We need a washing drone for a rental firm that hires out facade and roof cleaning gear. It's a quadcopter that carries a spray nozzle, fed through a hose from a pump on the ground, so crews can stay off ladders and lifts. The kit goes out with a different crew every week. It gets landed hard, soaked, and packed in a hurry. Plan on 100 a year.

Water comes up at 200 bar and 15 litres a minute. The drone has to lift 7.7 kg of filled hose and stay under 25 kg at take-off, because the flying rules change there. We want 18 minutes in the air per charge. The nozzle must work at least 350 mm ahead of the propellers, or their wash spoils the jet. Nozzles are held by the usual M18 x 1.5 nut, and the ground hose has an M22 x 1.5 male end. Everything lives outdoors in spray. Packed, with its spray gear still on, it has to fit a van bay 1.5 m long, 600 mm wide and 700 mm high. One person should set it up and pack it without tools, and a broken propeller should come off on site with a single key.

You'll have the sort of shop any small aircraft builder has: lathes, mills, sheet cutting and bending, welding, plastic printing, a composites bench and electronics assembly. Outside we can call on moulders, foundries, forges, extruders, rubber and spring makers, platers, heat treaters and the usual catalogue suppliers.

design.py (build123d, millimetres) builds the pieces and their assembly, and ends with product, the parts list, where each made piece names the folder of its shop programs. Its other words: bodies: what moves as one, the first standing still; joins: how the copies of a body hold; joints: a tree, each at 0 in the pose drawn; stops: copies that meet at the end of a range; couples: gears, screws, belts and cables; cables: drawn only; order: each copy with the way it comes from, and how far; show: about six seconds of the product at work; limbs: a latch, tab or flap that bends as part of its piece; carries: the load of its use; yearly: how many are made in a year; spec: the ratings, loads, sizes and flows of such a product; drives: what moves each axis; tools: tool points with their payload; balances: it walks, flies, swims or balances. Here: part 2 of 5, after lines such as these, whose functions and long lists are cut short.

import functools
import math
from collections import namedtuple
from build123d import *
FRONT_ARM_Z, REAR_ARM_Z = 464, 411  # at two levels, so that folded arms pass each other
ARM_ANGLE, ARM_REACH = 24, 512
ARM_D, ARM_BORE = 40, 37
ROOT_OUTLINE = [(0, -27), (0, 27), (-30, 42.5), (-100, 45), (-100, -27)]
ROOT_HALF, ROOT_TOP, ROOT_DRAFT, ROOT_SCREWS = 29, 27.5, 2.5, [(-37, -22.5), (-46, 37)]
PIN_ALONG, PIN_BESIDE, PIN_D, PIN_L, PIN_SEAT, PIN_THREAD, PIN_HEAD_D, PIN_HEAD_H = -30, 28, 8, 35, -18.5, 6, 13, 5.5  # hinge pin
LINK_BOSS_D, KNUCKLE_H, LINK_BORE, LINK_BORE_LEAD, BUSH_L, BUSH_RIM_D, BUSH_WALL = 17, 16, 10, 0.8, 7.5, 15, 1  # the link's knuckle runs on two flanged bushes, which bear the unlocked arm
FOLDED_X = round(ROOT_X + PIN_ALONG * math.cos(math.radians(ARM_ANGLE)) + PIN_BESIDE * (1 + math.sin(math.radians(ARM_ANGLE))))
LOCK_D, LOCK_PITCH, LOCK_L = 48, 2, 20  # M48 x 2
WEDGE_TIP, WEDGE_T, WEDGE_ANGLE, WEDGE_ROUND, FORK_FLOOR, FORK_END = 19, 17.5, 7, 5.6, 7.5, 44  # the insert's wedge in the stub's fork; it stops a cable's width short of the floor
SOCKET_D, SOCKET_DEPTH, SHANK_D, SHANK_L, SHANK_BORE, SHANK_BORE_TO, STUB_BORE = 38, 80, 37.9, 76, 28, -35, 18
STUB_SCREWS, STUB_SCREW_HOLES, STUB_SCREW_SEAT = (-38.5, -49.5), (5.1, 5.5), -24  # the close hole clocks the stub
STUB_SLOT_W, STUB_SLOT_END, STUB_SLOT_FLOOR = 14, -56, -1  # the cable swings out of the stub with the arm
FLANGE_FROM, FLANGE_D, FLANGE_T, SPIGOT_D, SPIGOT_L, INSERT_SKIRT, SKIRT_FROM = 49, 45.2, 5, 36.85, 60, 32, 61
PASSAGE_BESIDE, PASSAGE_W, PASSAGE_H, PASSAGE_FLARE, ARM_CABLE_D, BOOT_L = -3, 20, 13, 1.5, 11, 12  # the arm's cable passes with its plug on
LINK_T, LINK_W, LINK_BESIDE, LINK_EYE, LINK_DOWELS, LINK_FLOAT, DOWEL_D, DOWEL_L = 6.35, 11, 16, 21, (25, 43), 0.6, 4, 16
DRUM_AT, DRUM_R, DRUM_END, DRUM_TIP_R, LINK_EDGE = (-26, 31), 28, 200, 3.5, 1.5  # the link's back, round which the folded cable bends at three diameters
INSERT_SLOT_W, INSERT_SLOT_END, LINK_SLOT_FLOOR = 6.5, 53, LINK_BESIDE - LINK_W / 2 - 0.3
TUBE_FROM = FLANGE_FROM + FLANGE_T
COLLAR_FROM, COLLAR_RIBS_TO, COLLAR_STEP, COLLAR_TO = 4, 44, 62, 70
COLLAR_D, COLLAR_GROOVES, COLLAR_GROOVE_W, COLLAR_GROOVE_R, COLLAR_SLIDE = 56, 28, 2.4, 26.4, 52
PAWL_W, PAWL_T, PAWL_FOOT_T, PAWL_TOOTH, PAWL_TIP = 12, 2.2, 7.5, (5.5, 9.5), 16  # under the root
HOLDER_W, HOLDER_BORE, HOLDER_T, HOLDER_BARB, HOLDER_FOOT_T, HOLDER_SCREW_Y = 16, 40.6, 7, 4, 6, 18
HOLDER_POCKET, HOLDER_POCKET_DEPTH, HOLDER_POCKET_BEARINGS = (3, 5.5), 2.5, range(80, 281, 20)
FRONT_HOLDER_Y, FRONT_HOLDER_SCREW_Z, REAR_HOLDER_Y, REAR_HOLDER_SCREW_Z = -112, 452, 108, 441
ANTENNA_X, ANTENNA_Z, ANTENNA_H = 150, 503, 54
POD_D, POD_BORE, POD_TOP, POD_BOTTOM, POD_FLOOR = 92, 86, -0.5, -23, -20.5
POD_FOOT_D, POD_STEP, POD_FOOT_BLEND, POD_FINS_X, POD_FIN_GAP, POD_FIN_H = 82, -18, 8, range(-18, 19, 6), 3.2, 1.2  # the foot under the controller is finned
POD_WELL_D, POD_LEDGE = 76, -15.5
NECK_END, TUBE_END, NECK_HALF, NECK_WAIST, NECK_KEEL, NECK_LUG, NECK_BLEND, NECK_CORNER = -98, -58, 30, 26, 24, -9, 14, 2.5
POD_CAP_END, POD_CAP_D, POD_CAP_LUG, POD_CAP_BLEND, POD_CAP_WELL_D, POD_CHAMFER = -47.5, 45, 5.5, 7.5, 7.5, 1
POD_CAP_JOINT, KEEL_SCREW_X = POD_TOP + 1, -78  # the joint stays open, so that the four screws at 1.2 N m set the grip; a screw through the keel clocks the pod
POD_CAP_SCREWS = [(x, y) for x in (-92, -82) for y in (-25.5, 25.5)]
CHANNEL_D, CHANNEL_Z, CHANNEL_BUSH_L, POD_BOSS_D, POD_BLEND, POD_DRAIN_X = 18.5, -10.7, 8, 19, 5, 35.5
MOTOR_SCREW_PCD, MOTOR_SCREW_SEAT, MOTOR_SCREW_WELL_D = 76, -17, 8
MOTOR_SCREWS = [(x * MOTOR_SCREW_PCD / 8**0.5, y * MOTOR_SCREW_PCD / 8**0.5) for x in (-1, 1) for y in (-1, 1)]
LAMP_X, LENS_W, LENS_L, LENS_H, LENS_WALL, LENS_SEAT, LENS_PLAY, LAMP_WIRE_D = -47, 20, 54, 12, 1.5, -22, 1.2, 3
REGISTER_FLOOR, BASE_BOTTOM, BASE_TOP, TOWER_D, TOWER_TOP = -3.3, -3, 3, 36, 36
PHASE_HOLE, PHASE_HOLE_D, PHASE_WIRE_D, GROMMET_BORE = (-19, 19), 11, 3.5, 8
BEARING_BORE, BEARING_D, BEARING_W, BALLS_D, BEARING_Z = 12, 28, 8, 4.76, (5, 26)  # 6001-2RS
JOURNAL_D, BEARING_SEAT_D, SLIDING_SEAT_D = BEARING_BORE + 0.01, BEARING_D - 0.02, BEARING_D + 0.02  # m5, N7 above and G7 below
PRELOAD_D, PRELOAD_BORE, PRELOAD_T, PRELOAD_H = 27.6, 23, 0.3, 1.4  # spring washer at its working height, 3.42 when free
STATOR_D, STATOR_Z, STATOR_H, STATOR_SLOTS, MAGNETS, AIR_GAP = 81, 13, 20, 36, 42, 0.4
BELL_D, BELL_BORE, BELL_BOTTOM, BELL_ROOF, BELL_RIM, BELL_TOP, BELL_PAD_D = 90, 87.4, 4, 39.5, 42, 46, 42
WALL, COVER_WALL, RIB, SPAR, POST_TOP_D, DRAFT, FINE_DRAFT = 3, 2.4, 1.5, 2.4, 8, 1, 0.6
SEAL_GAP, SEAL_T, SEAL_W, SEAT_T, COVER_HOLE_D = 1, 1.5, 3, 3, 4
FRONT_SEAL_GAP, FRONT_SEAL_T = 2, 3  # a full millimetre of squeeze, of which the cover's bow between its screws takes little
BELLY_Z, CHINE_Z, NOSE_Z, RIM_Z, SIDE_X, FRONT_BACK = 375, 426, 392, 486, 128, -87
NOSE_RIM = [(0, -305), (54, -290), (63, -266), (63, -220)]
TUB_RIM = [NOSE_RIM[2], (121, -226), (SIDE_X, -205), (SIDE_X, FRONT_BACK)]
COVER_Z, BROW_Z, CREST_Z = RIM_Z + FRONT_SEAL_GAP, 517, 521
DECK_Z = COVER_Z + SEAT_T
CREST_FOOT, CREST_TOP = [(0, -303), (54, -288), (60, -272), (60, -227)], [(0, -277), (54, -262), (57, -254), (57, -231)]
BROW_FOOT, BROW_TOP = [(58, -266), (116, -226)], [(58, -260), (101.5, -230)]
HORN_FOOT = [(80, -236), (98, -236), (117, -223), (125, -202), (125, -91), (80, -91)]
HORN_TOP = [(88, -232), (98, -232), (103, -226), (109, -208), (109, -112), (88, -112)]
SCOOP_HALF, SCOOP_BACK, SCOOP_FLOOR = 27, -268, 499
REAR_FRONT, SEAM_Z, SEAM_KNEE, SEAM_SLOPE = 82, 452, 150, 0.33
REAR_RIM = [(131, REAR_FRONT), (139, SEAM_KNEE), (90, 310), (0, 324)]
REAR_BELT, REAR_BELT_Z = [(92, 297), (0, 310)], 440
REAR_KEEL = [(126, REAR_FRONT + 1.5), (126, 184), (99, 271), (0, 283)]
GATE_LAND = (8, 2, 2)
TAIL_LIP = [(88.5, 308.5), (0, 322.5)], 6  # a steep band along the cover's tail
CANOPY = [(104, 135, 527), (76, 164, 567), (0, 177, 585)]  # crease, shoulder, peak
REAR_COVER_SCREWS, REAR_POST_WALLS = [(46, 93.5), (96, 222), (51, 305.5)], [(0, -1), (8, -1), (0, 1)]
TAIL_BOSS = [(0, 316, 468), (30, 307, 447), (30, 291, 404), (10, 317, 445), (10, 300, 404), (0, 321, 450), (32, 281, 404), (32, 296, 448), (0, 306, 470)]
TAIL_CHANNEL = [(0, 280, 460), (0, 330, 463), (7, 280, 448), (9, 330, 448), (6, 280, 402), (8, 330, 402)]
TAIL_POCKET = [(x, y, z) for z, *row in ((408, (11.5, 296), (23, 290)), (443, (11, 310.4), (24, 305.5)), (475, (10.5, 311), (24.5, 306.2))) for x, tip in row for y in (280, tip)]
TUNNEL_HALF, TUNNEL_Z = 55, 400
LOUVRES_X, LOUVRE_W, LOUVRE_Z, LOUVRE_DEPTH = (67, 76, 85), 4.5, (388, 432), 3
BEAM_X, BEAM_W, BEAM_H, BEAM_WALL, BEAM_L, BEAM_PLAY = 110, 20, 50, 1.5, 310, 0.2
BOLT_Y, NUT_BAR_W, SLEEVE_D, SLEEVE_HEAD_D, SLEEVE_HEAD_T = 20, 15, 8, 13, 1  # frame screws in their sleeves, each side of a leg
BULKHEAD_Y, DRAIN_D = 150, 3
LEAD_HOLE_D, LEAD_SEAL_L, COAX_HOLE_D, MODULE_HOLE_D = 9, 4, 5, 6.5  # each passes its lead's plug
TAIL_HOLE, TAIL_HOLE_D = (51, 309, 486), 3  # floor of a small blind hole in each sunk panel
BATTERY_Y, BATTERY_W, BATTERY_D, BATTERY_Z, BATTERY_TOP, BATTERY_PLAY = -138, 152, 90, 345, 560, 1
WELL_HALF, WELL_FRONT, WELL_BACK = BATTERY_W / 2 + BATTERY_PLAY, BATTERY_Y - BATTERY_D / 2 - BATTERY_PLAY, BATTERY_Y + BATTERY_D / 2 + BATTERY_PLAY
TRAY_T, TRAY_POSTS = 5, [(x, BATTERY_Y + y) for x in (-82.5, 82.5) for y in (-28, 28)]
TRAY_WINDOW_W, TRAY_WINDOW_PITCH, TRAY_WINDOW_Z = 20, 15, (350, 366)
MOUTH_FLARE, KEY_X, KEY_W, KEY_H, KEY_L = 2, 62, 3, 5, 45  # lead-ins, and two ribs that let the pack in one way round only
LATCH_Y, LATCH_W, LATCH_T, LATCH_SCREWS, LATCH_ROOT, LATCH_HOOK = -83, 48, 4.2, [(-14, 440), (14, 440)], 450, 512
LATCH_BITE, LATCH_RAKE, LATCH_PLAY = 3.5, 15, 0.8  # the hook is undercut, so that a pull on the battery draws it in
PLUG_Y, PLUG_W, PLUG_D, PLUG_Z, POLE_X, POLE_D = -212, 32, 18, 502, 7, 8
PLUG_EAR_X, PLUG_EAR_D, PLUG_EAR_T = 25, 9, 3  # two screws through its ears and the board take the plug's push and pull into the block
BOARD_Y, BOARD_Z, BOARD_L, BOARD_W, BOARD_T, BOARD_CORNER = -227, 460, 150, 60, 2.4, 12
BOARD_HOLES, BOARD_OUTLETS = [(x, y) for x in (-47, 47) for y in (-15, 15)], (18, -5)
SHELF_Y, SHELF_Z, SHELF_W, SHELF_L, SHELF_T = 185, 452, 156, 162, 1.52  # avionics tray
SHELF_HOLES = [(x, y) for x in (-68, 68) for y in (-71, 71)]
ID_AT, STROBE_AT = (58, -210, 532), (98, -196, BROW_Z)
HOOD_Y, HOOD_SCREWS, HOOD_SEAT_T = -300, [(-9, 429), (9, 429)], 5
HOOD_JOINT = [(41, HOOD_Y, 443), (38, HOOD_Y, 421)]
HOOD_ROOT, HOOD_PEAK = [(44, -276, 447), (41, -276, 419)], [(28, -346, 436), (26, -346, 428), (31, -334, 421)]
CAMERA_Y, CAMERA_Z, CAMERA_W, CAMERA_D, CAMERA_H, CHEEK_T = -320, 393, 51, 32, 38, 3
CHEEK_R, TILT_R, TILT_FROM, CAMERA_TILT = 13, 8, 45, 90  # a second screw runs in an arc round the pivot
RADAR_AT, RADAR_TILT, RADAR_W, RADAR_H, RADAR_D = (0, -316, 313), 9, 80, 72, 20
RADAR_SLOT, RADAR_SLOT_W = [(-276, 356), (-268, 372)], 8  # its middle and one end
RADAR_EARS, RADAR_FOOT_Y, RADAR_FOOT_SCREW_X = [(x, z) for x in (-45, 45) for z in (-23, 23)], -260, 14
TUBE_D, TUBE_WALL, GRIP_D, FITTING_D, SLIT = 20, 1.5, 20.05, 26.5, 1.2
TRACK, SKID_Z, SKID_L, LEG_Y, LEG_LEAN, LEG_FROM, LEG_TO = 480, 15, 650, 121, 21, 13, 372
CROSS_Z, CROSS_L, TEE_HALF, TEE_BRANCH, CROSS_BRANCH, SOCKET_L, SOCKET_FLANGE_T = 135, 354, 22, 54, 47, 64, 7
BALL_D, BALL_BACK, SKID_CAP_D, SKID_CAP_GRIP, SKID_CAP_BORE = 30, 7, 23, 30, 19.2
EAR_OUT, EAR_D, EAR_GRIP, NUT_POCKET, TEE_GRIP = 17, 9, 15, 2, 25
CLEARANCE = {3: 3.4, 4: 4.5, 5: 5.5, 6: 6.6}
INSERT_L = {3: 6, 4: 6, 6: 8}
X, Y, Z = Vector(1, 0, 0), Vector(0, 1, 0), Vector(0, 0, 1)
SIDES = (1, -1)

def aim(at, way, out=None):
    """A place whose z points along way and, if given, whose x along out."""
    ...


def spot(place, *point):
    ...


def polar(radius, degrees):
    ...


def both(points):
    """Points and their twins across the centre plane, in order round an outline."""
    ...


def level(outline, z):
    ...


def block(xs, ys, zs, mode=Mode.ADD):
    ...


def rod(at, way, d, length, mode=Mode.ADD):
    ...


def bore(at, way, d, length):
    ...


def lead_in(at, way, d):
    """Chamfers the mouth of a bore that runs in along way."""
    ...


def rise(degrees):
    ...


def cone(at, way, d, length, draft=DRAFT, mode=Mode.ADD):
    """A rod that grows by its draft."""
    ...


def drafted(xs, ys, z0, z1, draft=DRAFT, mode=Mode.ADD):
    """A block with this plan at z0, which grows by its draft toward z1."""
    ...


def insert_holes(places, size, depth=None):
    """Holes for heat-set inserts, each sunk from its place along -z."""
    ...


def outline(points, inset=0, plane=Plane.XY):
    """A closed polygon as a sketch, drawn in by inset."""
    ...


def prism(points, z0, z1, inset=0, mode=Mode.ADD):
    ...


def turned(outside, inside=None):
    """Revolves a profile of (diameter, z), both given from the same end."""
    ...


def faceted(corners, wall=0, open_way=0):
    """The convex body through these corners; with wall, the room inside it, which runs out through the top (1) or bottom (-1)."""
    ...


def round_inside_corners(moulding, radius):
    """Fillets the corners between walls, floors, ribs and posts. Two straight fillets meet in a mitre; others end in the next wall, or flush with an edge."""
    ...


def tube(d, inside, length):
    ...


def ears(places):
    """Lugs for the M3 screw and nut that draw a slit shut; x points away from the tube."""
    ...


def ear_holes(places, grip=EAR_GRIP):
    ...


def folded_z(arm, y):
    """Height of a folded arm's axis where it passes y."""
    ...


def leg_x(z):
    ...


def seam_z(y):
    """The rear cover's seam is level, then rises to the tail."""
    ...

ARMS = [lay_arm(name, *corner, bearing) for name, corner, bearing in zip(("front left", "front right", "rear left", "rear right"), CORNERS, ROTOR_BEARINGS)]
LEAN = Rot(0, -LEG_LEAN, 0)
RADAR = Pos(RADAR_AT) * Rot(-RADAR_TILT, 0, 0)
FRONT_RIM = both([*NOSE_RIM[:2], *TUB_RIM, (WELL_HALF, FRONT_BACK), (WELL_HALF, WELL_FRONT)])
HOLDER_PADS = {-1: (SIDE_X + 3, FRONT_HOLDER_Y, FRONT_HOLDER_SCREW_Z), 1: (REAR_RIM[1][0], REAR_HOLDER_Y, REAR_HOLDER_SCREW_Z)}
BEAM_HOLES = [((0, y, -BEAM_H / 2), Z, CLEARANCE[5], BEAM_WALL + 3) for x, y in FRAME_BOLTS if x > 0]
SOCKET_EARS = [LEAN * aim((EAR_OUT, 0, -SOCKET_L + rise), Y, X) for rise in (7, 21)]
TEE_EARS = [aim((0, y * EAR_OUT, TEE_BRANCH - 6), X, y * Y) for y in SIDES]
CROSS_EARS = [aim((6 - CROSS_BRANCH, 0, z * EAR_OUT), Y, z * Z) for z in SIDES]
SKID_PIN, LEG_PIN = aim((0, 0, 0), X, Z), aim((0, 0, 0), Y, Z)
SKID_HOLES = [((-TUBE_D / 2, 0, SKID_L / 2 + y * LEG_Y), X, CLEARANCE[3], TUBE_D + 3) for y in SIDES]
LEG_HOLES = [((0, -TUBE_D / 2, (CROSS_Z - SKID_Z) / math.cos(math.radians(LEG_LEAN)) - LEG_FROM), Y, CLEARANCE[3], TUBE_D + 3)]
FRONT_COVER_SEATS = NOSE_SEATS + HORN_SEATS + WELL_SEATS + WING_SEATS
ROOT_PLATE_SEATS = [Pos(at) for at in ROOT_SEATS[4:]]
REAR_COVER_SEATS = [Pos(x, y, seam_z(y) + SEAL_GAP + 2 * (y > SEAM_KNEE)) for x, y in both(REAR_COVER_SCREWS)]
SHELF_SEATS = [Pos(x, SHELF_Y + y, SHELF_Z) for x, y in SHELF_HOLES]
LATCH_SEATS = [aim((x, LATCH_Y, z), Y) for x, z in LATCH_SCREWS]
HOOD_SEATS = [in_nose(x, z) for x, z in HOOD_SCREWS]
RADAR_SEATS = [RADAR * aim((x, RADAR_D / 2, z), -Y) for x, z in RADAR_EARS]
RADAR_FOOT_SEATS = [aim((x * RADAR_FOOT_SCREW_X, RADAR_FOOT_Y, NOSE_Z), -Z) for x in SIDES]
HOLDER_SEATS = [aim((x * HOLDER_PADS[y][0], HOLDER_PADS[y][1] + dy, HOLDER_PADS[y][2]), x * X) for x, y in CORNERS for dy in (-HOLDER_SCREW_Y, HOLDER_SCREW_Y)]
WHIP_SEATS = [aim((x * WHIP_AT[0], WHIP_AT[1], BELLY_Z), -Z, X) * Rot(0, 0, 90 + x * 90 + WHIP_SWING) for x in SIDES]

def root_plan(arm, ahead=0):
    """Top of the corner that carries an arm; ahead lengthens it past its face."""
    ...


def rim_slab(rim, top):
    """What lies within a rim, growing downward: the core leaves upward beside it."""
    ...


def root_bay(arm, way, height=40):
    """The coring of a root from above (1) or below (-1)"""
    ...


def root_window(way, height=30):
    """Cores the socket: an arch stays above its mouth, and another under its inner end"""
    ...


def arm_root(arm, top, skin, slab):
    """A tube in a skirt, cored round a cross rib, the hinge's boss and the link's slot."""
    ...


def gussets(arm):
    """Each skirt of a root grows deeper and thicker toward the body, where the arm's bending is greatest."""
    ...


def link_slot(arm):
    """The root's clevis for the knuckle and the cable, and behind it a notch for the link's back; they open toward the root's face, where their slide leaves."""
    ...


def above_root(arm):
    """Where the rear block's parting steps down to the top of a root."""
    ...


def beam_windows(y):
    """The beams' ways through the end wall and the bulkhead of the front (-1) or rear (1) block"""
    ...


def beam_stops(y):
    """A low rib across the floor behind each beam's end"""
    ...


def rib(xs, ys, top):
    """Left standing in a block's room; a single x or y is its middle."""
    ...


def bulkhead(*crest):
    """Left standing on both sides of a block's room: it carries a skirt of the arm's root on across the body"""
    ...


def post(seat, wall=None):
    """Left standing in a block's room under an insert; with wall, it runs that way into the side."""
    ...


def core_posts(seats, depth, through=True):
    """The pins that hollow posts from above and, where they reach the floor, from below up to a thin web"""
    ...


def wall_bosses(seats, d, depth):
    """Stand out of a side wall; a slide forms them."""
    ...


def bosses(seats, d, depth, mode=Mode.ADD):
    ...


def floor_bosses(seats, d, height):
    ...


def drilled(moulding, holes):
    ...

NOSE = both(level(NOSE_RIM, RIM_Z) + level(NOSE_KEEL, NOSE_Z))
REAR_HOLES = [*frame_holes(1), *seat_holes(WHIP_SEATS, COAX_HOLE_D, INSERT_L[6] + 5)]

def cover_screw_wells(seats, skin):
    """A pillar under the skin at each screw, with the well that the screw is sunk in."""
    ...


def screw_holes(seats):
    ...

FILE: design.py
@functools.cache
def front_shell():
    """The front cover before its openings."""
    wing = [tuple(spot(ARMS[0].root, along, beside, RIM_Z - FRONT_ARM_Z))[:2] for along, beside in ROOT_OUTLINE[:3]]
    plan = both([*NOSE_RIM[:2], *TUB_RIM[:2], *wing, (SIDE_X, -147), TUB_RIM[-1], (WELL_HALF, FRONT_BACK), (WELL_HALF, WELL_FRONT)])
    horn = level(HORN_FOOT, DECK_Z) + level(HORN_TOP, BROW_Z)
    humps = [both(level(CREST_FOOT, DECK_Z) + level(CREST_TOP, CREST_Z)), both(level(BROW_FOOT, DECK_Z) + level(BROW_TOP, BROW_Z)), horn, [(-x, y, z) for x, y, z in horn]]
    scoop = both([(SCOOP_HALF - 4, SCOOP_BACK - 4, SCOOP_FLOOR), (SCOOP_HALF, -310, SCOOP_FLOOR - 4), (SCOOP_HALF, SCOOP_BACK, CREST_Z + 1), (SCOOP_HALF + 4, -310, CREST_Z + 1)])
    with BuildPart() as skin:
        extrude(outline(plan, plane=Plane.XY.offset(COVER_Z)), amount=SEAT_T, dir=Z, taper=3 * DRAFT)
        add([faceted(hump) for hump in humps])
    with BuildPart() as cover:
        add(skin.part)
        with BuildPart(mode=Mode.SUBTRACT):  # hollow within the gasket
            crest, *others = [faceted(hump, COVER_WALL, -1) for hump in humps]
            add([crest & Pos(0, -COVER_WALL / 2, 0) * crest, *others])  # the crest's room stands back from the brow's fillet
            extrude(outline(FRONT_RIM, SEAL_W + 0.5, Plane.XY.offset(COVER_Z)), amount=CREST_Z - COVER_Z, dir=Z, taper=DRAFT, mode=Mode.INTERSECT)
            add(faceted(scoop, -COVER_WALL), mode=Mode.SUBTRACT)
        add(faceted(scoop), mode=Mode.SUBTRACT)
        round_inside_corners(cover.part, COVER_WALL / 2)
        drafted((0.5 - WELL_HALF, WELL_HALF - 0.5), (WELL_FRONT + 0.5, 0), DECK_Z - MOUTH_FLARE - 0.5, DECK_Z, 45, Mode.SUBTRACT)
        cover_screw_wells(FRONT_COVER_SEATS, skin.part)
        cone(ID_AT, -Z, 14, ID_AT[2] - DECK_Z)  # hollow post of the identification module
        cone((*ID_AT[:2], ID_AT[2] - COVER_WALL), -Z, 14 - 2 * COVER_WALL, ID_AT[2] - COVER_Z, DRAFT, Mode.SUBTRACT)
    return cover.part


def make_front_cover():
    with BuildPart() as cover:
        add(drilled(front_shell(), [*screw_holes(FRONT_COVER_SEATS), *[(at, -Z, MODULE_HOLE_D, COVER_WALL) for at in (ID_AT, STROBE_AT)]]))
        drafted((-PLUG_W / 2 - 0.5, PLUG_W / 2 + 0.5), (PLUG_Y - PLUG_D / 2 - 0.5, PLUG_Y + PLUG_D / 2 + 0.5), COVER_Z, DECK_Z, 3 * DRAFT, Mode.SUBTRACT)
    return cover.part


def seal_ring(rim):
    with BuildSketch() as ring:
        add(outline(rim))
        add(outline(rim, SEAL_W), mode=Mode.SUBTRACT)
    return ring.sketch


def make_front_gasket():
    """Self-adhesive foam, stuck on the block's rim and squeezed by a third"""
    with BuildPart() as gasket:
        extrude(seal_ring(FRONT_RIM), amount=FRONT_SEAL_T, dir=Z)
    return gasket.part


def over_seam(lift, mode=Mode.ADD, height=200):
    """The layer from lift above the rear seam upward."""
    line = [(y, seam_z(y) + lift) for y in (0, SEAM_KNEE, 400)]
    extrude(outline(line + [(y, z + height) for y, z in line[::-1]], plane=Plane.YZ), amount=260, both=True, mode=mode)


@functools.cache
def rear_moulding():
    hull = both([(x, y, seam_z(y)) for x, y in REAR_RIM] + level(REAR_BELT, REAR_BELT_Z) + level(REAR_KEEL, BELLY_Z))
    skin, slab = faceted(hull), rim_slab(both(REAR_RIM), SEAM_Z + 40)
    tunnel = both([(x, y, z) for x, z in ((TUNNEL_HALF + 5, BELLY_Z - 1), (TUNNEL_HALF, TUNNEL_Z)) for y in (0, 340)])
    with BuildPart() as body:
        add([skin, *[arm_root(arm, ROOT_TOP, skin, slab) for arm in ARMS[2:]], *[above_root(arm) & slab for arm in ARMS[2:]], *gussets(ARMS[2]), *gussets(ARMS[3])])
        split(bisect_by=Plane.XY.offset(BELLY_Z))
        with BuildPart():  # the tail's crest, with a channel down its middle
            add(faceted(both(TAIL_BOSS)))
            add(faceted(both(TAIL_CHANNEL)), mode=Mode.SUBTRACT)
        wall_bosses(HOLDER_SEATS[4:], 9, 9)
        over_seam(0, Mode.SUBTRACT)
        with BuildPart(mode=Mode.SUBTRACT):  # the room inside, less the tunnel, ribs and posts
            add([faceted(hull, WALL, 1), *[faceted([(x * u, v, w) for u, v, w in TAIL_POCKET]) for x in SIDES]])
            with BuildPart():  # thins the wall beside each root
                extrude(outline(both(REAR_RIM), WALL - 0.6, Plane.XY.offset(SEAM_Z + 40)), amount=110, dir=-Z, taper=FINE_DRAFT)
                add(Compound([arm.root * (root_bay(arm, 1, 80) + root_window(1) + Pos(0, -arm.side * WALL, 0) * root_window(1, 80)) for arm in ARMS[2:]]), mode=Mode.INTERSECT)
            add(faceted(tunnel, -WALL), mode=Mode.SUBTRACT)
            for y in {SHELF_Y + y for _, y in SHELF_HOLES}:
                rib((SHELF_HOLES[0][0], SHELF_HOLES[-1][0]), y, SHELF_Z - 26)
            rib(0, (0, 330), SHELF_Z - 34)
            bulkhead((0, BULKHEAD_Y, SHELF_Z - 3), (REAR_RIM[1][0], BULKHEAD_Y, SHELF_Z - 3))
            bulkhead(*[(x, REAR_COVER_SCREWS[1][1] + y, SHELF_Z + z) for x, y, z in ((0, 0, -3), (80, 0, -3), (REAR_COVER_SCREWS[1][0], 0, 10), (120, -3, 20))])
            for seat in SHELF_SEATS:
                post(seat)
            for seat, wall in zip(REAR_COVER_SEATS, [*REAR_POST_WALLS, *REAR_POST_WALLS[::-1]]):
                post(seat * Pos(0, 0, -SEAL_GAP - 4 * (seat.position.Y > SEAM_KNEE)), wall)
            floor_bosses(WHIP_SEATS, 12, 10)
            with BuildPart(mode=Mode.SUBTRACT):  # backing of the louvres
                for x in SIDES:
                    drafted((x * (LOUVRES_X[0] - LOUVRE_W), x * SIDE_X), (262, 330), LOUVRE_Z[1] + WALL, BELLY_Z)
                add(Pos(0, -LOUVRE_DEPTH - WALL, 0) * skin, mode=Mode.SUBTRACT)
        add([faceted(tunnel), *[link_slot(arm) for arm in ARMS[2:]]], mode=Mode.SUBTRACT)
        round_inside_corners(body.part, WALL / 2)
        add(beam_windows(1), mode=Mode.SUBTRACT)
        with BuildPart():
            beam_stops(1)
            for seat in REAR_COVER_SEATS:
                cone(seat.position, -Z, POST_TOP_D - 0.2, 6)
        with BuildPart(mode=Mode.SUBTRACT):
            for x in [side * x for x in LOUVRES_X for side in SIDES]:
                block((x - LOUVRE_W / 2, x + LOUVRE_W / 2), (264, 330), LOUVRE_Z)
            add(Pos(0, -LOUVRE_DEPTH, 0) * skin, mode=Mode.SUBTRACT)
        with BuildPart(mode=Mode.SUBTRACT):  # two sunk panels in the tail
            for x in SIDES:
                block((x * 36, x * 78), (290, 330), (452, 492))
            add(Pos(0, -1, 0) * skin, mode=Mode.SUBTRACT)
        with BuildPart(mode=Mode.SUBTRACT):
            for at in both([TAIL_HOLE]):
                rod(at, Y, TAIL_HOLE_D, 10)
            core_posts(SHELF_SEATS, 30)
            core_posts(REAR_COVER_SEATS[:2] + REAR_COVER_SEATS[4:], 40)
            core_posts(REAR_COVER_SEATS[2:4], 35, False)
            core_posts(ROOT_PLATE_SEATS[0::2], 31, False)
            core_posts(ROOT_PLATE_SEATS[1::2], 26, False)
        insert_holes(REAR_COVER_SEATS + SHELF_SEATS + ROOT_PLATE_SEATS, 3)
        insert_holes(HOLDER_SEATS[4:], 4, 3.5)
        insert_holes(HOLDER_SEATS[4::2], 4)
        insert_holes(WHIP_SEATS, 6, INSERT_L[6])
    return body.part


def make_rear_block():
    return drilled(rear_moulding(), REAR_HOLES)


def make_root_plate():
    """Closes the top of a rear root; turned over, it serves the other side."""
    arm = ARMS[3]
    with BuildPart() as plate:
        with BuildSketch() as flat:
            add(outline(root_plan(arm)))
            add(outline([tuple(spot(arm.root.inverse(), x, y, 0))[:2] for x, y in both(REAR_RIM)], -1.5), mode=Mode.SUBTRACT)
            fillet(flat.vertices(), 1.5)
            with Locations(*ROOT_SCREWS):
                Circle(CLEARANCE[3] / 2, mode=Mode.SUBTRACT)
        extrude(amount=SHELF_T / 2, both=True)
    return plate.part


@functools.cache
def rear_shell():
    """The rear cover before its screw holes."""
    hull = both([(x, y, seam_z(y) + SEAL_GAP + rise) for edge, rise in ((REAR_RIM, 0), TAIL_LIP) for x, y in edge] + CANOPY)
    skin = faceted(hull)
    with BuildPart() as cover:
        add(skin)
        add(faceted(hull, COVER_WALL, -1), mode=Mode.SUBTRACT)
        round_inside_corners(cover.part, COVER_WALL / 2)
        cover_screw_wells(REAR_COVER_SEATS, skin)
        with Locations((0, REAR_FRONT, SEAM_Z + SEAL_GAP)):  # an upright land for the gate, clear of the seal
            Box(*GATE_LAND, align=(Align.CENTER, Align.MIN, Align.MIN))
    return cover.part


def make_rear_cover():
    return drilled(rear_shell(), screw_holes(REAR_COVER_SEATS))


def make_rear_seal():
    """Self-adhesive foam strip, laid along the seam"""
    with BuildPart() as seal:
        extrude(seal_ring(both(REAR_RIM)), amount=600, dir=Z)
        over_seam(0, Mode.INTERSECT, SEAL_T)
    return seal.part


def make_side_beam():
    with BuildPart() as beam:
        with BuildSketch(Plane.XZ):
            Rectangle(BEAM_W, BEAM_H)
            Rectangle(BEAM_W - 2 * BEAM_WALL, BEAM_H - 2 * BEAM_WALL, mode=Mode.SUBTRACT)
        extrude(amount=BEAM_L / 2, both=True)
        for hole in BEAM_HOLES:
            bore(*hole)
    return beam.part


def make_nut_bar():
    """Lies in a beam's end and takes the two screws of a leg"""
    with BuildPart() as bar:
        with BuildSketch():
            SlotCenterToCenter(2 * BOLT_Y, NUT_BAR_W, rotation=90)
            with Locations((0, BOLT_Y), (0, -BOLT_Y)):
                Circle(5 / 2, mode=Mode.SUBTRACT)
        extrude(amount=LINK_T)
    return bar.part


def make_battery_tray():
    """Its mouth is wider than the well above it, and leads the pack down to the floor."""
    half_x, half_y = WELL_HALF + WALL, BATTERY_D / 2 + BATTERY_PLAY + WALL
    floor = BATTERY_Z - TRAY_T
    with BuildPart() as tray:
        with BuildSketch(Plane.XY.offset(floor)):
            with Locations((0, BATTERY_Y)):
                RectangleRounded(2 * half_x, 2 * half_y, 3)
        extrude(amount=BELLY_Z - floor)
        for x, y in TRAY_POSTS:
            rod((x, y, floor), Z, 10, BELLY_Z - floor)
        with BuildSketch(Plane.XY.offset(floor)):
            with Locations((0, BATTERY_Y)):
                with GridLocations(48, 42, 3, 2):
                    RectangleRounded(38, 30, 6)
        extrude(amount=TRAY_T, mode=Mode.SUBTRACT)
        block((-WELL_HALF, WELL_HALF), (WELL_FRONT, WELL_BACK), (BATTERY_Z, BELLY_Z), Mode.SUBTRACT)
        drafted((-WELL_HALF, WELL_HALF), (WELL_FRONT, WELL_BACK), BELLY_Z - MOUTH_FLARE / rise(10), BELLY_Z, 10, Mode.SUBTRACT)
        with BuildSketch(Plane.XZ.offset(-BATTERY_Y)):  # a lattice of windows in the front and the back
            for k in range(-4, 5):
                low, high = TRAY_WINDOW_Z[::(-1) ** abs(k)]
                add(outline([(k * TRAY_WINDOW_PITCH + x, z) for x, z in ((-TRAY_WINDOW_W / 2, low), (TRAY_WINDOW_W / 2, low), (0, high))]))
        extrude(amount=half_y, both=True, mode=Mode.SUBTRACT)
        for x, y in TRAY_POSTS:
            bore((x, y, floor), Z, CLEARANCE[4], BELLY_Z - floor)
    return tray.part

def make_battery_latch():
    """A springy arm whose hook drops into the battery's notch; the thumb tab draws it back"""
    tip, back = WELL_BACK - BATTERY_PLAY - LATCH_BITE, LATCH_Y + LATCH_T
    foot = 2 * LATCH_SCREWS[0][1] - LATCH_ROOT
    face = lambda z: (LATCH_Y + (z - LATCH_SCREWS[0][1]) * rise(DRAFT), z)
    throat = LATCH_HOOK + (LATCH_Y - tip) * rise(LATCH_RAKE)
    side = [face(foot), (back, foot), (back, LATCH_ROOT), (back + 1.6, LATCH_HOOK + 22), (back + 6, LATCH_HOOK + 36), (back + 3, LATCH_HOOK + 38),
            (LATCH_Y + 1, LATCH_HOOK + 26), (tip, LATCH_HOOK + 2), (tip, LATCH_HOOK), face(throat)]
    with BuildPart() as latch:
        extrude(outline(side, plane=Plane.YZ), amount=LATCH_W / 2, both=True)
        with Locations(*LATCH_SEATS):
            bore((0, 0, -1), Z, CLEARANCE[3], LATCH_T + 1)
    return latch.part


def holder_jaws(free):
    """The C that takes a folded arm, in the x-z plane about its centre; the jaw on the side `free` has the barb."""
    inner, outer = HOLDER_BORE / 2, HOLDER_BORE / 2 + HOLDER_T
    barb = math.degrees(math.asin((ARM_D / 2 - HOLDER_BARB) / inner))
    mouth = [(0, 0), (0, -inner), (12, -inner), (24, -inner - 2.5), (40, 0), (24, inner + 1.5), polar(inner, barb)]
    lips = [(0, -outer), (12, -outer), (23, -outer + 1), (24, -inner - 2.5), (24, inner + 1.5), (22, outer - 2), (10, outer - 2), (0, inner)]
    with BuildSketch(Plane.XZ) as jaws:
        Circle(outer)
        add(outline([(x, free * z) for x, z in lips]))
        Circle(inner, mode=Mode.SUBTRACT)
        add(outline([(x, free * z) for x, z in mouth]), mode=Mode.SUBTRACT)
    return jaws.sketch


def holder(y, arm_z, stem, post=None):
    """Foot, stem and jaws, about the middle of the foot's face, which leans with the block's draft."""
    pad_x, _, screw_z = HOLDER_PADS[y]
    centre = Pos(FOLDED_X - pad_x, 0, arm_z - screw_z)
    with BuildPart() as piece:
        with BuildSketch(Plane.YZ.offset(-1)):
            SlotCenterToCenter(2 * HOLDER_SCREW_Y, 12)
        extrude(amount=HOLDER_FOOT_T + 1)
        extrude(outline(stem, plane=Plane.XZ), amount=HOLDER_W / 2, both=True)
        if post:
            add(faceted(post))
        split(bisect_by=Plane.YZ.rotated((0, DRAFT, 0)))
        bore(spot(centre, 0, HOLDER_W, 0), -Y, HOLDER_BORE, 2 * HOLDER_W)
        extrude(centre * holder_jaws(y), amount=HOLDER_W / 2, both=True)
        for dy in SIDES:  # pockets between ribs, on both faces of the C
            with BuildSketch(Plane(centre * aim((0, dy * HOLDER_W / 2, 0), dy * Y, X))):
                with Locations(*[Rot(0, 0, turn) * Pos((HOLDER_BORE + HOLDER_T) / 2, 0) for turn in HOLDER_POCKET_BEARINGS]):
                    RectangleRounded(*HOLDER_POCKET, 0.8)
            extrude(amount=-HOLDER_POCKET_DEPTH, mode=Mode.SUBTRACT)
        for dy in SIDES:
            bore((-1, dy * HOLDER_SCREW_Y, 0), X, CLEARANCE[4], HOLDER_FOOT_T + 1)
    return piece.part


def make_rear_holder():
    with BuildPart() as piece:
        add(holder(1, folded_z(ARMS[0], REAR_HOLDER_Y), [(-1, -12), (8, -12), (24, 5), (44, 8), (36, 33), (25, 33), (16, 16), (-1, 8)]))
    return piece.part


def make_front_holder():
    """Holds the folded rear arm below, and carries a satellite antenna above."""
    out, top = ANTENNA_X - HOLDER_PADS[-1][0], ANTENNA_Z - FRONT_HOLDER_SCREW_Z
    post = [(x, side * y, z) for x, y, z in [(3, 17, top), (out + 19, 17, top), (out + 19, 17, top - 13), (0.5, 17, top - 13), (0.5, 10, 8), (out, 10, 8)] for side in SIDES]
    with BuildPart() as piece:
        add(holder(-1, REAR_ARM_Z, [(-1, 20), (out - 2, 20), (out + 2, -10), (52, -18), (43, -42), (36, -42), (23, -28), (-1, -22)], post))
        insert_holes([Pos(out, 0, top)], 6)
        bore((out, 0, top), -Z, COAX_HOLE_D, top - 24)  # way of the antenna's lead
        bore((out + 1, 0, 27), (-out, 0, -13), 7, 30)
    return piece.part


def make_camera_hood():
    cheek = CAMERA_W / 2 + 0.5
    with BuildPart() as hood:
        add([faceted(both(HOOD_ROOT + HOOD_JOINT)), faceted(both(HOOD_JOINT + HOOD_PEAK))])
        add(faceted(NOSE), mode=Mode.SUBTRACT)
        block((-23, 23), (CAMERA_Y - 10, HOOD_Y - 1), (CAMERA_Z, HOOD_PEAK[0][2] - 1), Mode.SUBTRACT)  # hollow over the camera
        for x in (cheek, -cheek - CHEEK_T):
            with BuildSketch(Plane.YZ.offset(x)):
                with Locations((CAMERA_Y, CAMERA_Z)):
                    Circle(CHEEK_R)
                    Rectangle(2 * CHEEK_R, HOOD_JOINT[1][2] + 1 - CAMERA_Z, align=(Align.CENTER, Align.MIN))
                with BuildLine(mode=Mode.PRIVATE) as arc:
                    CenterArc((CAMERA_Y, CAMERA_Z), TILT_R, TILT_FROM, CAMERA_TILT)
                SlotArc(arc.edge(), 3.2, mode=Mode.SUBTRACT)
            extrude(amount=CHEEK_T)
        bore((-40, CAMERA_Y, CAMERA_Z), X, 3.2, 80)
        with Locations(*HOOD_SEATS):  # a straight key reaches the screws under the peak
            bore((0, 0, -1), Z, CLEARANCE[3], HOOD_SEAT_T + 1)
            bore((0, 0, HOOD_SEAT_T), Z, 6.4, 60)
    return hood.part


def make_radar_bracket():
    corner = lambda z: tuple(spot(RADAR, 0, RADAR_D / 2 + 2, z))[1:]
    web = [(RADAR_FOOT_Y - 12, NOSE_Z - 1), (RADAR_FOOT_Y + 11, NOSE_Z - 1), (RADAR_FOOT_Y + 10, NOSE_Z - 14), corner(-26), corner(28)]
    with BuildPart() as bracket:
        with Locations(RADAR):
            block((-45, 45), (RADAR_D / 2, RADAR_D / 2 + 4), (-28, 28))
        bosses(RADAR_SEATS, 10, 9)
        block((-27, 27), (RADAR_FOOT_Y - 12, RADAR_FOOT_Y + 11), (NOSE_Z - HOLDER_FOOT_T, NOSE_Z))
        for x in (-27, 23):
            extrude(outline(web, plane=Plane.YZ.offset(x)), amount=4, dir=X)
        with BuildSketch(Plane.YZ):
            SlotCenterPoint(RADAR_SLOT[0], RADAR_SLOT[1], RADAR_SLOT_W)
        extrude(amount=RADAR_W, both=True, mode=Mode.SUBTRACT)
        with Locations(RADAR):
            block((-16, 16), (0, RADAR_D), (-18, 18), Mode.SUBTRACT)
        insert_holes(RADAR_SEATS, 3)
        with Locations(*RADAR_FOOT_SEATS):
            bore((0, 0, 0), Z, CLEARANCE[4], HOLDER_FOOT_T)
        bore((0, RADAR_FOOT_Y, NOSE_Z), -Z, LEAD_HOLE_D, HOLDER_FOOT_T)
    return bracket.part


def make_avionics_tray():
    with BuildPart() as tray:
        with BuildSketch():
            RectangleRounded(SHELF_W, SHELF_L, 8)
            with Locations(*SHELF_HOLES):
                Circle(CLEARANCE[3] / 2, mode=Mode.SUBTRACT)
            with Locations(*both([(44, -62), (54, 40)])):
                SlotOverall(30, 18, mode=Mode.SUBTRACT)
        extrude(amount=SHELF_T)
    return tray.part


BOARD_OUTLINE = both([(BOARD_L / 2 - BOARD_CORNER, -BOARD_W / 2), (BOARD_L / 2, BOARD_CORNER - BOARD_W / 2), (BOARD_L / 2, BOARD_W / 2)])
POLES, EAR_HOLES = [[(x * out, PLUG_Y - BOARD_Y) for x in SIDES] for out in (POLE_X, PLUG_EAR_X)]


def make_power_board():
    """Distributes the battery to the four drives, and makes 12 V and 5 V"""
    with BuildPart() as board:
        prism(BOARD_OUTLINE, 0, BOARD_T)
        with Locations(*BOARD_HOLES, *EAR_HOLES):
            Hole(3.2 / 2)
        with Locations(*POLES):
            Hole(POLE_D / 2 + 0.1)
    return board.part


# ======== Landing gear

def make_leg():
    return drilled(tube(TUBE_D, TUBE_D - 2 * TUBE_WALL, LEG_TO - LEG_FROM), LEG_HOLES)


def make_skid():
    return drilled(tube(TUBE_D, TUBE_D - 2 * TUBE_WALL, SKID_L), SKID_HOLES)


def make_cross_tube():
    return tube(TUBE_D, TUBE_D - 2 * TUBE_WALL, CROSS_L)


def make_leg_socket():
    bolt_x = BEAM_X - leg_x(BELLY_Z)
    seat = LEG_TO - (BELLY_Z - SKID_Z) / math.cos(math.radians(LEG_LEAN))
    with BuildPart() as socket:
        with Locations(LEAN):
            rod((0, 0, -SOCKET_L), Z, FITTING_D, SOCKET_L + 6)
        split(bisect_by=Plane.XY, keep=Keep.BOTTOM)
        with BuildSketch():
            with Locations((4.5, 0)):
                RectangleRounded(37, 2 * BOLT_Y + 16, 7)
        extrude(amount=-SOCKET_FLANGE_T)
        extrude(outline([(0, -1), (22, -1), (24, -32), (10, -32)], plane=Plane.XZ), amount=2, both=True)
        ears(SOCKET_EARS)
        with Locations(LEAN):
            bore((0, 0, seat), -Z, GRIP_D, SOCKET_L)
            lead_in((0, 0, -SOCKET_L), Z, GRIP_D)
            block((0, 30), (-SLIT / 2, SLIT / 2), (-SOCKET_L, 28 - SOCKET_L), Mode.SUBTRACT)
        ear_holes(SOCKET_EARS)
        for y in SIDES:
            bore((bolt_x, y * BOLT_Y, 0), -Z, SLEEVE_D + 0.2, SOCKET_FLANGE_T)
    return socket.part


def make_skid_tee():
    with BuildPart() as tee:
        rod((0, -TEE_HALF, 0), Y, FITTING_D, 2 * TEE_HALF)
        chamfer(tee.edges().filter_by(GeomType.CIRCLE), 1.5)
        rod((0, 0, 0), Z, FITTING_D - 0.5, TEE_BRANCH)
        extrude(outline(both([(TEE_HALF - 2, 10), (12, 28)]), plane=Plane.YZ), amount=3, both=True)
        ears(TEE_EARS)
        bosses([SKID_PIN * Pos(0, 0, TEE_GRIP / 2)], EAR_D, TEE_GRIP + NUT_POCKET)
        bore((0, -TEE_HALF, 0), Y, GRIP_D, 2 * TEE_HALF)
        bore((0, 0, LEG_FROM), Z, GRIP_D, TEE_BRANCH)
        for way, out in ((Y, TEE_HALF), (-Y, TEE_HALF), (Z, TEE_BRANCH)):
            lead_in(way * out, -way, GRIP_D)
        block((-SLIT / 2, SLIT / 2), (-30, 30), (0, TEE_BRANCH), Mode.SUBTRACT)
        ear_holes(TEE_EARS)
        ear_holes([SKID_PIN], TEE_GRIP)
    return tee.part


def make_cross_tee():
    with BuildPart() as tee:
        with Locations(LEAN):
            rod((0, 0, -TEE_HALF), Z, FITTING_D, 2 * TEE_HALF)
        rod((0, 0, 0), -X, FITTING_D - 0.5, CROSS_BRANCH)
        ears(CROSS_EARS)
        bosses([LEG_PIN * Pos(0, 0, TEE_GRIP / 2)], EAR_D, TEE_GRIP + NUT_POCKET)
        bore((CROSS_L / 2 - leg_x(CROSS_Z), 0, 0), -X, GRIP_D, CROSS_BRANCH)
        lead_in((-CROSS_BRANCH, 0, 0), X, GRIP_D)
        with Locations(LEAN):
            bore((0, 0, -2 * TEE_HALF), Z, GRIP_D, 4 * TEE_HALF)
            for z in SIDES:
                lead_in((0, 0, z * TEE_HALF), -z * Z, GRIP_D)
            block((-70, 0), (-SLIT / 2, SLIT / 2), (-50, 50), Mode.SUBTRACT)
        ear_holes(CROSS_EARS)
        ear_holes([LEG_PIN], TEE_GRIP)
    return tee.part


def make_skid_cap():
    """A ball on a short sleeve, stretched over the skid's end, which lies at z = 0."""
    with BuildPart() as cap:
        with Locations((0, 0, -BALL_BACK)):
            Sphere(BALL_D / 2)
        cone((0, 0, -SKID_CAP_GRIP), Z, SKID_CAP_D, SKID_CAP_GRIP - BALL_BACK)
        bore((0, 0, 0), -Z, SKID_CAP_BORE, SKID_CAP_GRIP)
    return cap.part


# ======== Arm hinge: z runs along the arm, x toward the side that it folds to

STUB_OUTSIDE = [(SHANK_D - 1.6, -SHANK_L), (SHANK_D, 0.8 - SHANK_L), (SHANK_D, 0), (LOCK_D - 2.6, 0), (LOCK_D, 1.3), (LOCK_D, LOCK_L - 1.4), (FLANGE_D, LOCK_L), (FLANGE_D, FORK_END - 1), (FLANGE_D - 2, FORK_END)]
STUB_INSIDE = [(SHANK_BORE + 2, -SHANK_L), (SHANK_BORE, 1 - SHANK_L), (SHANK_BORE, SHANK_BORE_TO), (STUB_BORE, SHANK_BORE_TO + 5), (STUB_BORE, FORK_END)]
SIDE_VIEW = Plane(origin=(0, 0, 0), x_dir=Z, z_dir=X)  # z runs across it


def flank(z):
    """Half the wedge's thickness."""
    return WEDGE_T / 2 + (z - WEDGE_TIP) * rise(WEDGE_ANGLE)


def fork_gap(end):
    """The room between the stub's jaws, from the side."""
    with BuildSketch() as gap:
        add(outline([(z, y * flank(z)) for z, y in ((FORK_FLOOR, 1), (FORK_FLOOR, -1), (end, -1), (end, 1))]))
        fillet(gap.vertices().group_by(Axis.X)[0], WEDGE_ROUND)
    return gap.sketch


def wedge_cheeks(start, out):
    """What is cut away on both sides of the insert's wedge, from the side."""
    with BuildSketch() as cheeks:
        add(outline([(start, flank(start)), (FLANGE_FROM, flank(FLANGE_FROM)), (FLANGE_FROM, out), (start, out)]))
        fillet(cheeks.vertices().group_by(Axis.X)[-1].sort_by(Axis.Y)[0], WEDGE_ROUND)
        mirror(about=Plane.XZ)
    return cheeks.sketch


def side_groove(start, end, width, floor):
    """Opens toward the side that the arm folds to."""
    with BuildPart() as groove:
        with BuildSketch(SIDE_VIEW.offset(floor)):
            with Locations(((start + end) / 2, 0)):
                SlotOverall(end - start, width)
        extrude(amount=LOCK_D)
    return groove.part


def make_hinge_stub():
    """The body's half of the joint, bonded into its socket. The fork's jaws take the arm's bending and its twist, on one bridge beside the cable's slot, which needs the strong alloy; tapped on both sides, it serves left and right"""
    with BuildPart() as stub:
        turned(STUB_OUTSIDE, STUB_INSIDE)
        extrude(SIDE_VIEW * fork_gap(FORK_END + 1), amount=LOCK_D, both=True, mode=Mode.SUBTRACT)
        add(side_groove(STUB_SLOT_END, FORK_END, STUB_SLOT_W, STUB_SLOT_FLOOR), mode=Mode.SUBTRACT)
        for along in STUB_SCREWS:
            bore((0, -LOCK_D, along), Y, 5, 2 * LOCK_D)
    return stub.part


INSERT_END = TUBE_FROM + SPIGOT_L
INSERT_OUTSIDE = [(FLANGE_D - 2, WEDGE_TIP), (FLANGE_D, WEDGE_TIP + 1), (FLANGE_D, TUBE_FROM), (SPIGOT_D, TUBE_FROM), (SPIGOT_D, INSERT_END - 1), (SPIGOT_D - 2, INSERT_END)]
INSERT_INSIDE = [(0, WEDGE_TIP), (0, SKIRT_FROM - INSERT_SKIRT / 2 * rise(31)), (INSERT_SKIRT, SKIRT_FROM), (INSERT_SKIRT, INSERT_END)]  # the drill's point is a funnel for the cable


def passage():
    with BuildSketch() as section:
        with Locations((PASSAGE_BESIDE, 0)):
            SlotOverall(PASSAGE_W, PASSAGE_H)
    return section.sketch


def make_arm_insert():
    """The arm's half of the joint: the collar draws its wedge into the fork, where it seats without play. It is bonded into the tube in a jig that takes the wedge and the hole in the tube"""
    with BuildPart() as insert:
        turned(INSERT_OUTSIDE, INSERT_INSIDE)
        extrude(SIDE_VIEW * wedge_cheeks(0, FLANGE_D), amount=FLANGE_D, both=True, mode=Mode.SUBTRACT)
        extrude(passage(), amount=SKIRT_FROM, dir=Z, mode=Mode.SUBTRACT)
        fillet(insert.faces().sort_by(Axis.Z)[0].inner_wires()[0].edges(), PASSAGE_FLARE)
        add(side_groove(0, INSERT_SLOT_END, INSERT_SLOT_W, LINK_SLOT_FLOOR), mode=Mode.SUBTRACT)
        for along in LINK_DOWELS:
            bore((LINK_BESIDE, -FLANGE_D, along), Y, DOWEL_D, 2 * FLANGE_D)
    return insert.part


def link_slots():
    with BuildSketch() as slots:
        with Locations(*[(along, LINK_BESIDE) for along in LINK_DOWELS]):
            SlotCenterToCenter(2 * LINK_FLOAT, DOWEL_D + 0.1)
    return slots.sketch


def link_plan():
    """A bar from the knuckle to the dowels, and its round back."""
    eye, knee, tip = (PIN_ALONG, PIN_BESIDE), (0, LINK_BESIDE), Vector(DRUM_AT) + Vector(*polar(DRUM_R - DRUM_TIP_R, DRUM_END))
    with BuildSketch() as plan:
        with Locations(DRUM_AT):
            Circle(DRUM_R)
        add(outline([(tip.X - DRUM_R, tip.Y + DRUM_TIP_R), (PIN_ALONG, tip.Y + DRUM_TIP_R), knee, (0, 0), (tip.X - DRUM_R, 0)]), mode=Mode.INTERSECT)
        fillet(plan.vertices().sort_by(Axis.X)[0], DRUM_TIP_R)
        for a, b in ((eye, knee), (knee, (LINK_DOWELS[-1], LINK_BESIDE))):
            SlotCenterPoint(((a[0] + b[0]) / 2, (a[1] + b[1]) / 2), b, LINK_W)
        with Locations(eye):
            Circle(LINK_EYE / 2)
        fillet(inside_corners(plan.face()), DRUM_TIP_R)
    return plan.sketch


def make_hinge_link():
    """Swings the arm about a pin beside its axis. Its dowels ride in slots, so that the locked arm bears on the wedge alone"""
    with BuildPart() as link:
        extrude(link_plan(), amount=LINK_T / 2, both=True)
        fillet(link.edges().filter_by(Plane.XY), LINK_EDGE)
        rod((PIN_ALONG, PIN_BESIDE, -KNUCKLE_H / 2), Z, LINK_BOSS_D, KNUCKLE_H)
        extrude(link_slots(), amount=LINK_T, both=True, mode=Mode.SUBTRACT)
        for way in (Z, -Z):
            with Locations(aim(Vector(PIN_ALONG, PIN_BESIDE) + way * KNUCKLE_H / 2, way)):
                CounterSinkHole(LINK_BORE / 2, LINK_BORE / 2 + LINK_BORE_LEAD, counter_sink_angle=90)
    return link.part


COLLAR_THREAD_TO, COLLAR_BORE = LOCK_L + 2, FLANGE_D + 0.3  # the bore is narrowest at its shoulder
COLLAR_OUTSIDE = [(COLLAR_D - 2, COLLAR_FROM), (COLLAR_D - 0.8, COLLAR_FROM + 1), (COLLAR_D, COLLAR_RIBS_TO - 2), (COLLAR_D - 3.6, COLLAR_RIBS_TO), (COLLAR_D - 4.2, COLLAR_STEP), (COLLAR_D - 6.2, COLLAR_STEP + 1), (COLLAR_D - 6.6, COLLAR_TO)]
COLLAR_SHOULDER = [(COLLAR_BORE, TUBE_FROM), (ARM_D + 0.5, TUBE_FROM), (ARM_D + 0.7, TUBE_FROM + 4.5), (ARM_D + 5, TUBE_FROM + 4.5), (ARM_D + 5.4, COLLAR_TO)]


def collar_bore(z):
    """Moulded to size, with draft; at the mouth it forms the crests of the M48 x 2 thread."""
    return COLLAR_BORE + 2 * (TUBE_FROM - z) * rise(FINE_DRAFT), z


def collar(inside):
    """The ribbed sleeve round a given bore."""
    with BuildPart() as sleeve:
        turned(COLLAR_OUTSIDE, inside + COLLAR_SHOULDER)
        with BuildPart(mode=Mode.PRIVATE) as groove:
            for z, rise, width in ((COLLAR_FROM, 0, COLLAR_GROOVE_W + 0.8), (COLLAR_RIBS_TO - 4, 0.4, COLLAR_GROOVE_W)):
                with BuildSketch(Plane.XY.offset(z)):
                    with Locations((COLLAR_GROOVE_R + rise + 2, 0)):
                        Rectangle(4, width)
            loft()
        with PolarLocations(0, COLLAR_GROOVES):
            add(groove.part, mode=Mode.SUBTRACT)
    return sleeve.part


def make_lock_collar():
    with BuildPart() as sleeve:
        add(collar([(LOCK_D, COLLAR_FROM), (LOCK_D, COLLAR_THREAD_TO), collar_bore(COLLAR_THREAD_TO)]))
    return sleeve.part


PAWL_BACK, PAWL_ROOT = STUB_SCREW_SEAT - PAWL_FOOT_T, STUB_SCREWS[0] + 5


def make_collar_pawl():
    """A springy finger in the root's own axes. Its tooth clicks over the collar's ribs as this is tightened, and bars the way back until a thumb draws it down"""
    face, crest, (start, end) = PAWL_BACK + PAWL_T, -COLLAR_GROOVE_R - 0.2, PAWL_TOOTH
    half = COLLAR_GROOVE_W / 2 + 0.1
    with BuildPart() as pawl:
        with BuildSketch(Plane.XY.offset(PAWL_BACK)):
            with Locations((sum(STUB_SCREWS) / 2, 0)):
                SlotCenterToCenter(STUB_SCREWS[0] - STUB_SCREWS[1], 10)
        extrude(amount=PAWL_FOOT_T)
        with BuildSketch(Plane.XY.offset(PAWL_BACK)):
            with Locations(((STUB_SCREWS[0] + PAWL_TIP) / 2, 0)):
                RectangleRounded(PAWL_TIP - STUB_SCREWS[0], PAWL_W, 3)
        extrude(amount=PAWL_T)
        section = [(-half, face - 1), (-half, crest), (0.6 - half, crest), (3 * half, face + 0.6), (3 * half, face - 1)]  # square toward the loosening rib, a ramp toward the other
        add(faceted([*[(x, y, z) for x in (start, end) for y, z in section], *[(PAWL_TIP - 1.5, y, face - 0.5) for y in (-half, 3 * half)]]))
        for along in STUB_SCREWS:
            bore((along, 0, PAWL_BACK), Z, CLEARANCE[5], PAWL_FOOT_T)
    return pawl.part


def make_arm_tube():
    """In the pod's own roll, with the hole for the keel's screw underneath."""
    length = ARM_REACH + TUBE_END - TUBE_FROM
    return drilled(tube(ARM_D, ARM_BORE, length), [((0, 0, length + KEEL_SCREW_X - TUBE_END), -Y, 3.1, ARM_D)])


# ======== Drive

def inside_corners(face):
    """The re-entrant corners of a face's outer edge."""
    around = lambda v: sum(face.is_inside(Vector(v) + Vector(*polar(0.3, turn + 7))) for turn in range(0, 360, 15))
    return [v for v in face.outer_wire().vertices() if around(v) > 13]


def round_and_neck(d, end, blend):
    with BuildSketch() as plan:
        Circle(d / 2)
        Rectangle(-end, 2 * NECK_HALF, align=(Align.MAX, Align.CENTER))
        fillet(inside_corners(plan.face()), blend)
    return plan.sketch


def pod_plan():
    """Beside the tube the neck is drawn in, between round bosses for the cap's screws."""
    with BuildSketch() as neck:
        Rectangle(-NECK_END, 2 * NECK_WAIST, align=(Align.MAX, Align.CENTER))
        Rectangle(-TUBE_END, 2 * NECK_HALF, align=(Align.MAX, Align.CENTER))
        with Locations(*POD_CAP_SCREWS):
            Circle(NECK_HALF - POD_CAP_SCREWS[-1][1])
        offset(amount=NECK_CORNER)
        offset(amount=-NECK_CORNER)
    with BuildSketch() as plan:
        add([neck.sketch, round_and_neck(POD_D, TUBE_END, NECK_BLEND)])
    return plan.sketch


def pod_foot():
    return round_and_neck(POD_FOOT_D, NECK_END, POD_FOOT_BLEND)


def pod_room(d):
    with BuildSketch() as room:
        Circle(d / 2)
        with PolarLocations(POD_BORE / 2 - 1, len(MOTOR_SCREWS), 45):
            Circle(POD_BOSS_D / 2, mode=Mode.SUBTRACT)
        fillet([v for v in room.vertices() if abs(math.hypot(v.X, v.Y) - d / 2) < 0.01 and abs(v.Y) > 1], POD_BLEND)
    return room.sketch


def neck_section():
    """The saddle from its end: a round keel that widens to the screw lugs."""
    turn = math.degrees(math.atan2(NECK_LUG, NECK_HALF) - math.acos(NECK_KEEL / math.hypot(NECK_HALF, NECK_LUG)))
    with BuildSketch() as section:
        Circle(NECK_KEEL)
        add(outline(both([polar(NECK_KEEL, turn), (NECK_HALF, NECK_LUG), (NECK_HALF, NECK_KEEL)])))
    return section.sketch


def make_pod():
    with BuildPart() as pod:
        extrude(Pos(0, 0, POD_BOTTOM) * pod_foot(), amount=POD_STEP - POD_BOTTOM, dir=Z)
        chamfer(pod.edges().group_by(Axis.Z)[0], POD_CHAMFER)
        block((NECK_END, POD_D), (-POD_D, POD_D), (POD_STEP, POD_TOP))
        extrude(pod_plan(), amount=POD_D, both=True, mode=Mode.INTERSECT)
        for x in POD_FINS_X:
            block((x - POD_FIN_GAP / 2, x + POD_FIN_GAP / 2), (-POD_D, POD_D), (POD_BOTTOM, POD_BOTTOM + POD_FIN_H), Mode.SUBTRACT)
        with BuildPart(mode=Mode.SUBTRACT):
            block((NECK_END, TUBE_END), (-POD_D, POD_D), (2 * POD_BOTTOM, 0))
            extrude(Plane.YZ.offset(NECK_END) * neck_section(), amount=TUBE_END - NECK_END, dir=X, mode=Mode.SUBTRACT)
        bore((NECK_END, 0, 0), X, ARM_D, TUBE_END - NECK_END)
        for d, floor in ((POD_BORE, POD_LEDGE), (POD_WELL_D, POD_FLOOR)):  # the controller's room
            extrude(Pos(0, 0, floor) * pod_room(d), amount=-floor, dir=Z, mode=Mode.SUBTRACT)
        bore((TUBE_END, 0, CHANNEL_Z), X, CHANNEL_D, -TUBE_END - POD_WELL_D / 2 + 2)  # the cable's way, closed to the weather
        bore((KEEL_SCREW_X, 0, 0), -Z, 3, -POD_BOTTOM)
        bore((0, 0, 0), -Z, POD_BORE, -REGISTER_FLOOR)
        for at in MOTOR_SCREWS:
            bore((*at, POD_BOTTOM), Z, CLEARANCE[4], -POD_BOTTOM)
            bore((*at, MOTOR_SCREW_SEAT), -Z, MOTOR_SCREW_WELL_D, 10)
        for at in POD_CAP_SCREWS:
            bore((*at, 0), -Z, 4, -POD_BOTTOM)
        with BuildSketch(Plane.XY.offset(LENS_SEAT)):
            with Locations((LAMP_X, 0)):
                SlotOverall(LENS_L + LENS_PLAY, LENS_W + LENS_PLAY, rotation=90)
        extrude(amount=-2, mode=Mode.SUBTRACT)
        bore((LAMP_X, 0, LENS_SEAT), Z, LAMP_WIRE_D, 10)
        bore((POD_DRAIN_X, 0, POD_BOTTOM), Z, DRAIN_D, POD_FLOOR - POD_BOTTOM)
    return pod.part


def pod_cap_section():
    with BuildSketch() as section:
        Circle(POD_CAP_D / 2)
        Rectangle(2 * NECK_HALF, 2 * POD_CAP_LUG)
        fillet([v for v in inside_corners(section.face()) if v.Y > 0], POD_CAP_BLEND)
        split(bisect_by=Plane.XZ.offset(-POD_CAP_JOINT), keep=Keep.BOTTOM)
    return section.sketch

def make_pod_cap():
    with BuildPart() as cap:
        extrude(Plane.YZ.offset(NECK_END) * pod_cap_section(), amount=POD_CAP_END - NECK_END, dir=X)
        bore((NECK_END, 0, 0), X, ARM_D, POD_CAP_END - NECK_END - WALL)
        for at in POD_CAP_SCREWS:
            bore((*at, POD_CAP_JOINT), Z, CLEARANCE[4], POD_CAP_D)
            bore((*at, POD_CAP_LUG), Z, POD_CAP_WELL_D, POD_CAP_D)
    return cap.part


BEARING_TOP = BEARING_Z[1] + BEARING_W
BORE_GROOVE = (29.4, BEARING_Z[0] - PRELOAD_H - 1.2, BEARING_Z[0] - PRELOAD_H + 0.1)  # DIN 472 28 x 1.2: diameter, from, to
SHAFT_GROOVE = (11.5, BEARING_Z[0] - 1.3, BEARING_Z[0] - 0.2)  # DIN 471 12 x 1
BASE_OUTSIDE = [(POD_BORE - 1.1, BASE_BOTTOM), (POD_BORE - 0.1, BASE_BOTTOM + 0.5), (POD_BORE - 0.1, POD_TOP), (POD_D, POD_TOP), (POD_D, BASE_TOP - 1), (POD_D - 2, BASE_TOP),
                (TOWER_D + 4, BASE_TOP), (TOWER_D + 4, STATOR_Z), (TOWER_D - 0.06, STATOR_Z), (TOWER_D - 0.06, TOWER_TOP - 0.8), (TOWER_D - 1.66, TOWER_TOP)]
BASE_INSIDE = [(68, BASE_BOTTOM), (68, 0), (BEARING_D + 1, 0), (SLIDING_SEAT_D, 0.5), (SLIDING_SEAT_D, BEARING_Z[1] - 2), (BEARING_SEAT_D, BEARING_Z[1] - 1), (BEARING_SEAT_D, BEARING_TOP),
               (BEARING_D - 4, BEARING_TOP), (BEARING_D - 4, TOWER_TOP)]


def make_motor_base():
    """Lid of the pod, and the tower that carries the stator. The upper bearing is pressed into it; the lower one slides, and a wave washer preloads the pair"""
    with BuildPart() as base:
        turned(BASE_OUTSIDE, BASE_INSIDE)
        bore((0, 0, BORE_GROOVE[1]), Z, BORE_GROOVE[0], BORE_GROOVE[2] - BORE_GROOVE[1])
        for at in MOTOR_SCREWS:
            bore((*at, BASE_BOTTOM), Z, 4, BASE_TOP - BASE_BOTTOM)
        bore((*PHASE_HOLE, BASE_BOTTOM), Z, PHASE_HOLE_D, BASE_TOP - BASE_BOTTOM)
    return base.part


SPACER_D, SPACER_BORE, SPACER_L = 16, BEARING_BORE + 0.2, BEARING_Z[1] - BEARING_Z[0] - BEARING_W


def make_bearing_spacer():
    """Between the inner rings"""
    return tube(SPACER_D, SPACER_BORE, SPACER_L)


BELL_OUTSIDE = [(BELL_D, BELL_BOTTOM), (BELL_D, BELL_RIM - 1.2), (BELL_D - 2.4, BELL_RIM), (BELL_PAD_D + 14, BELL_RIM + 0.6), (BELL_PAD_D, BELL_TOP)]
RING_SEAT = STATOR_Z + STATOR_H + 1
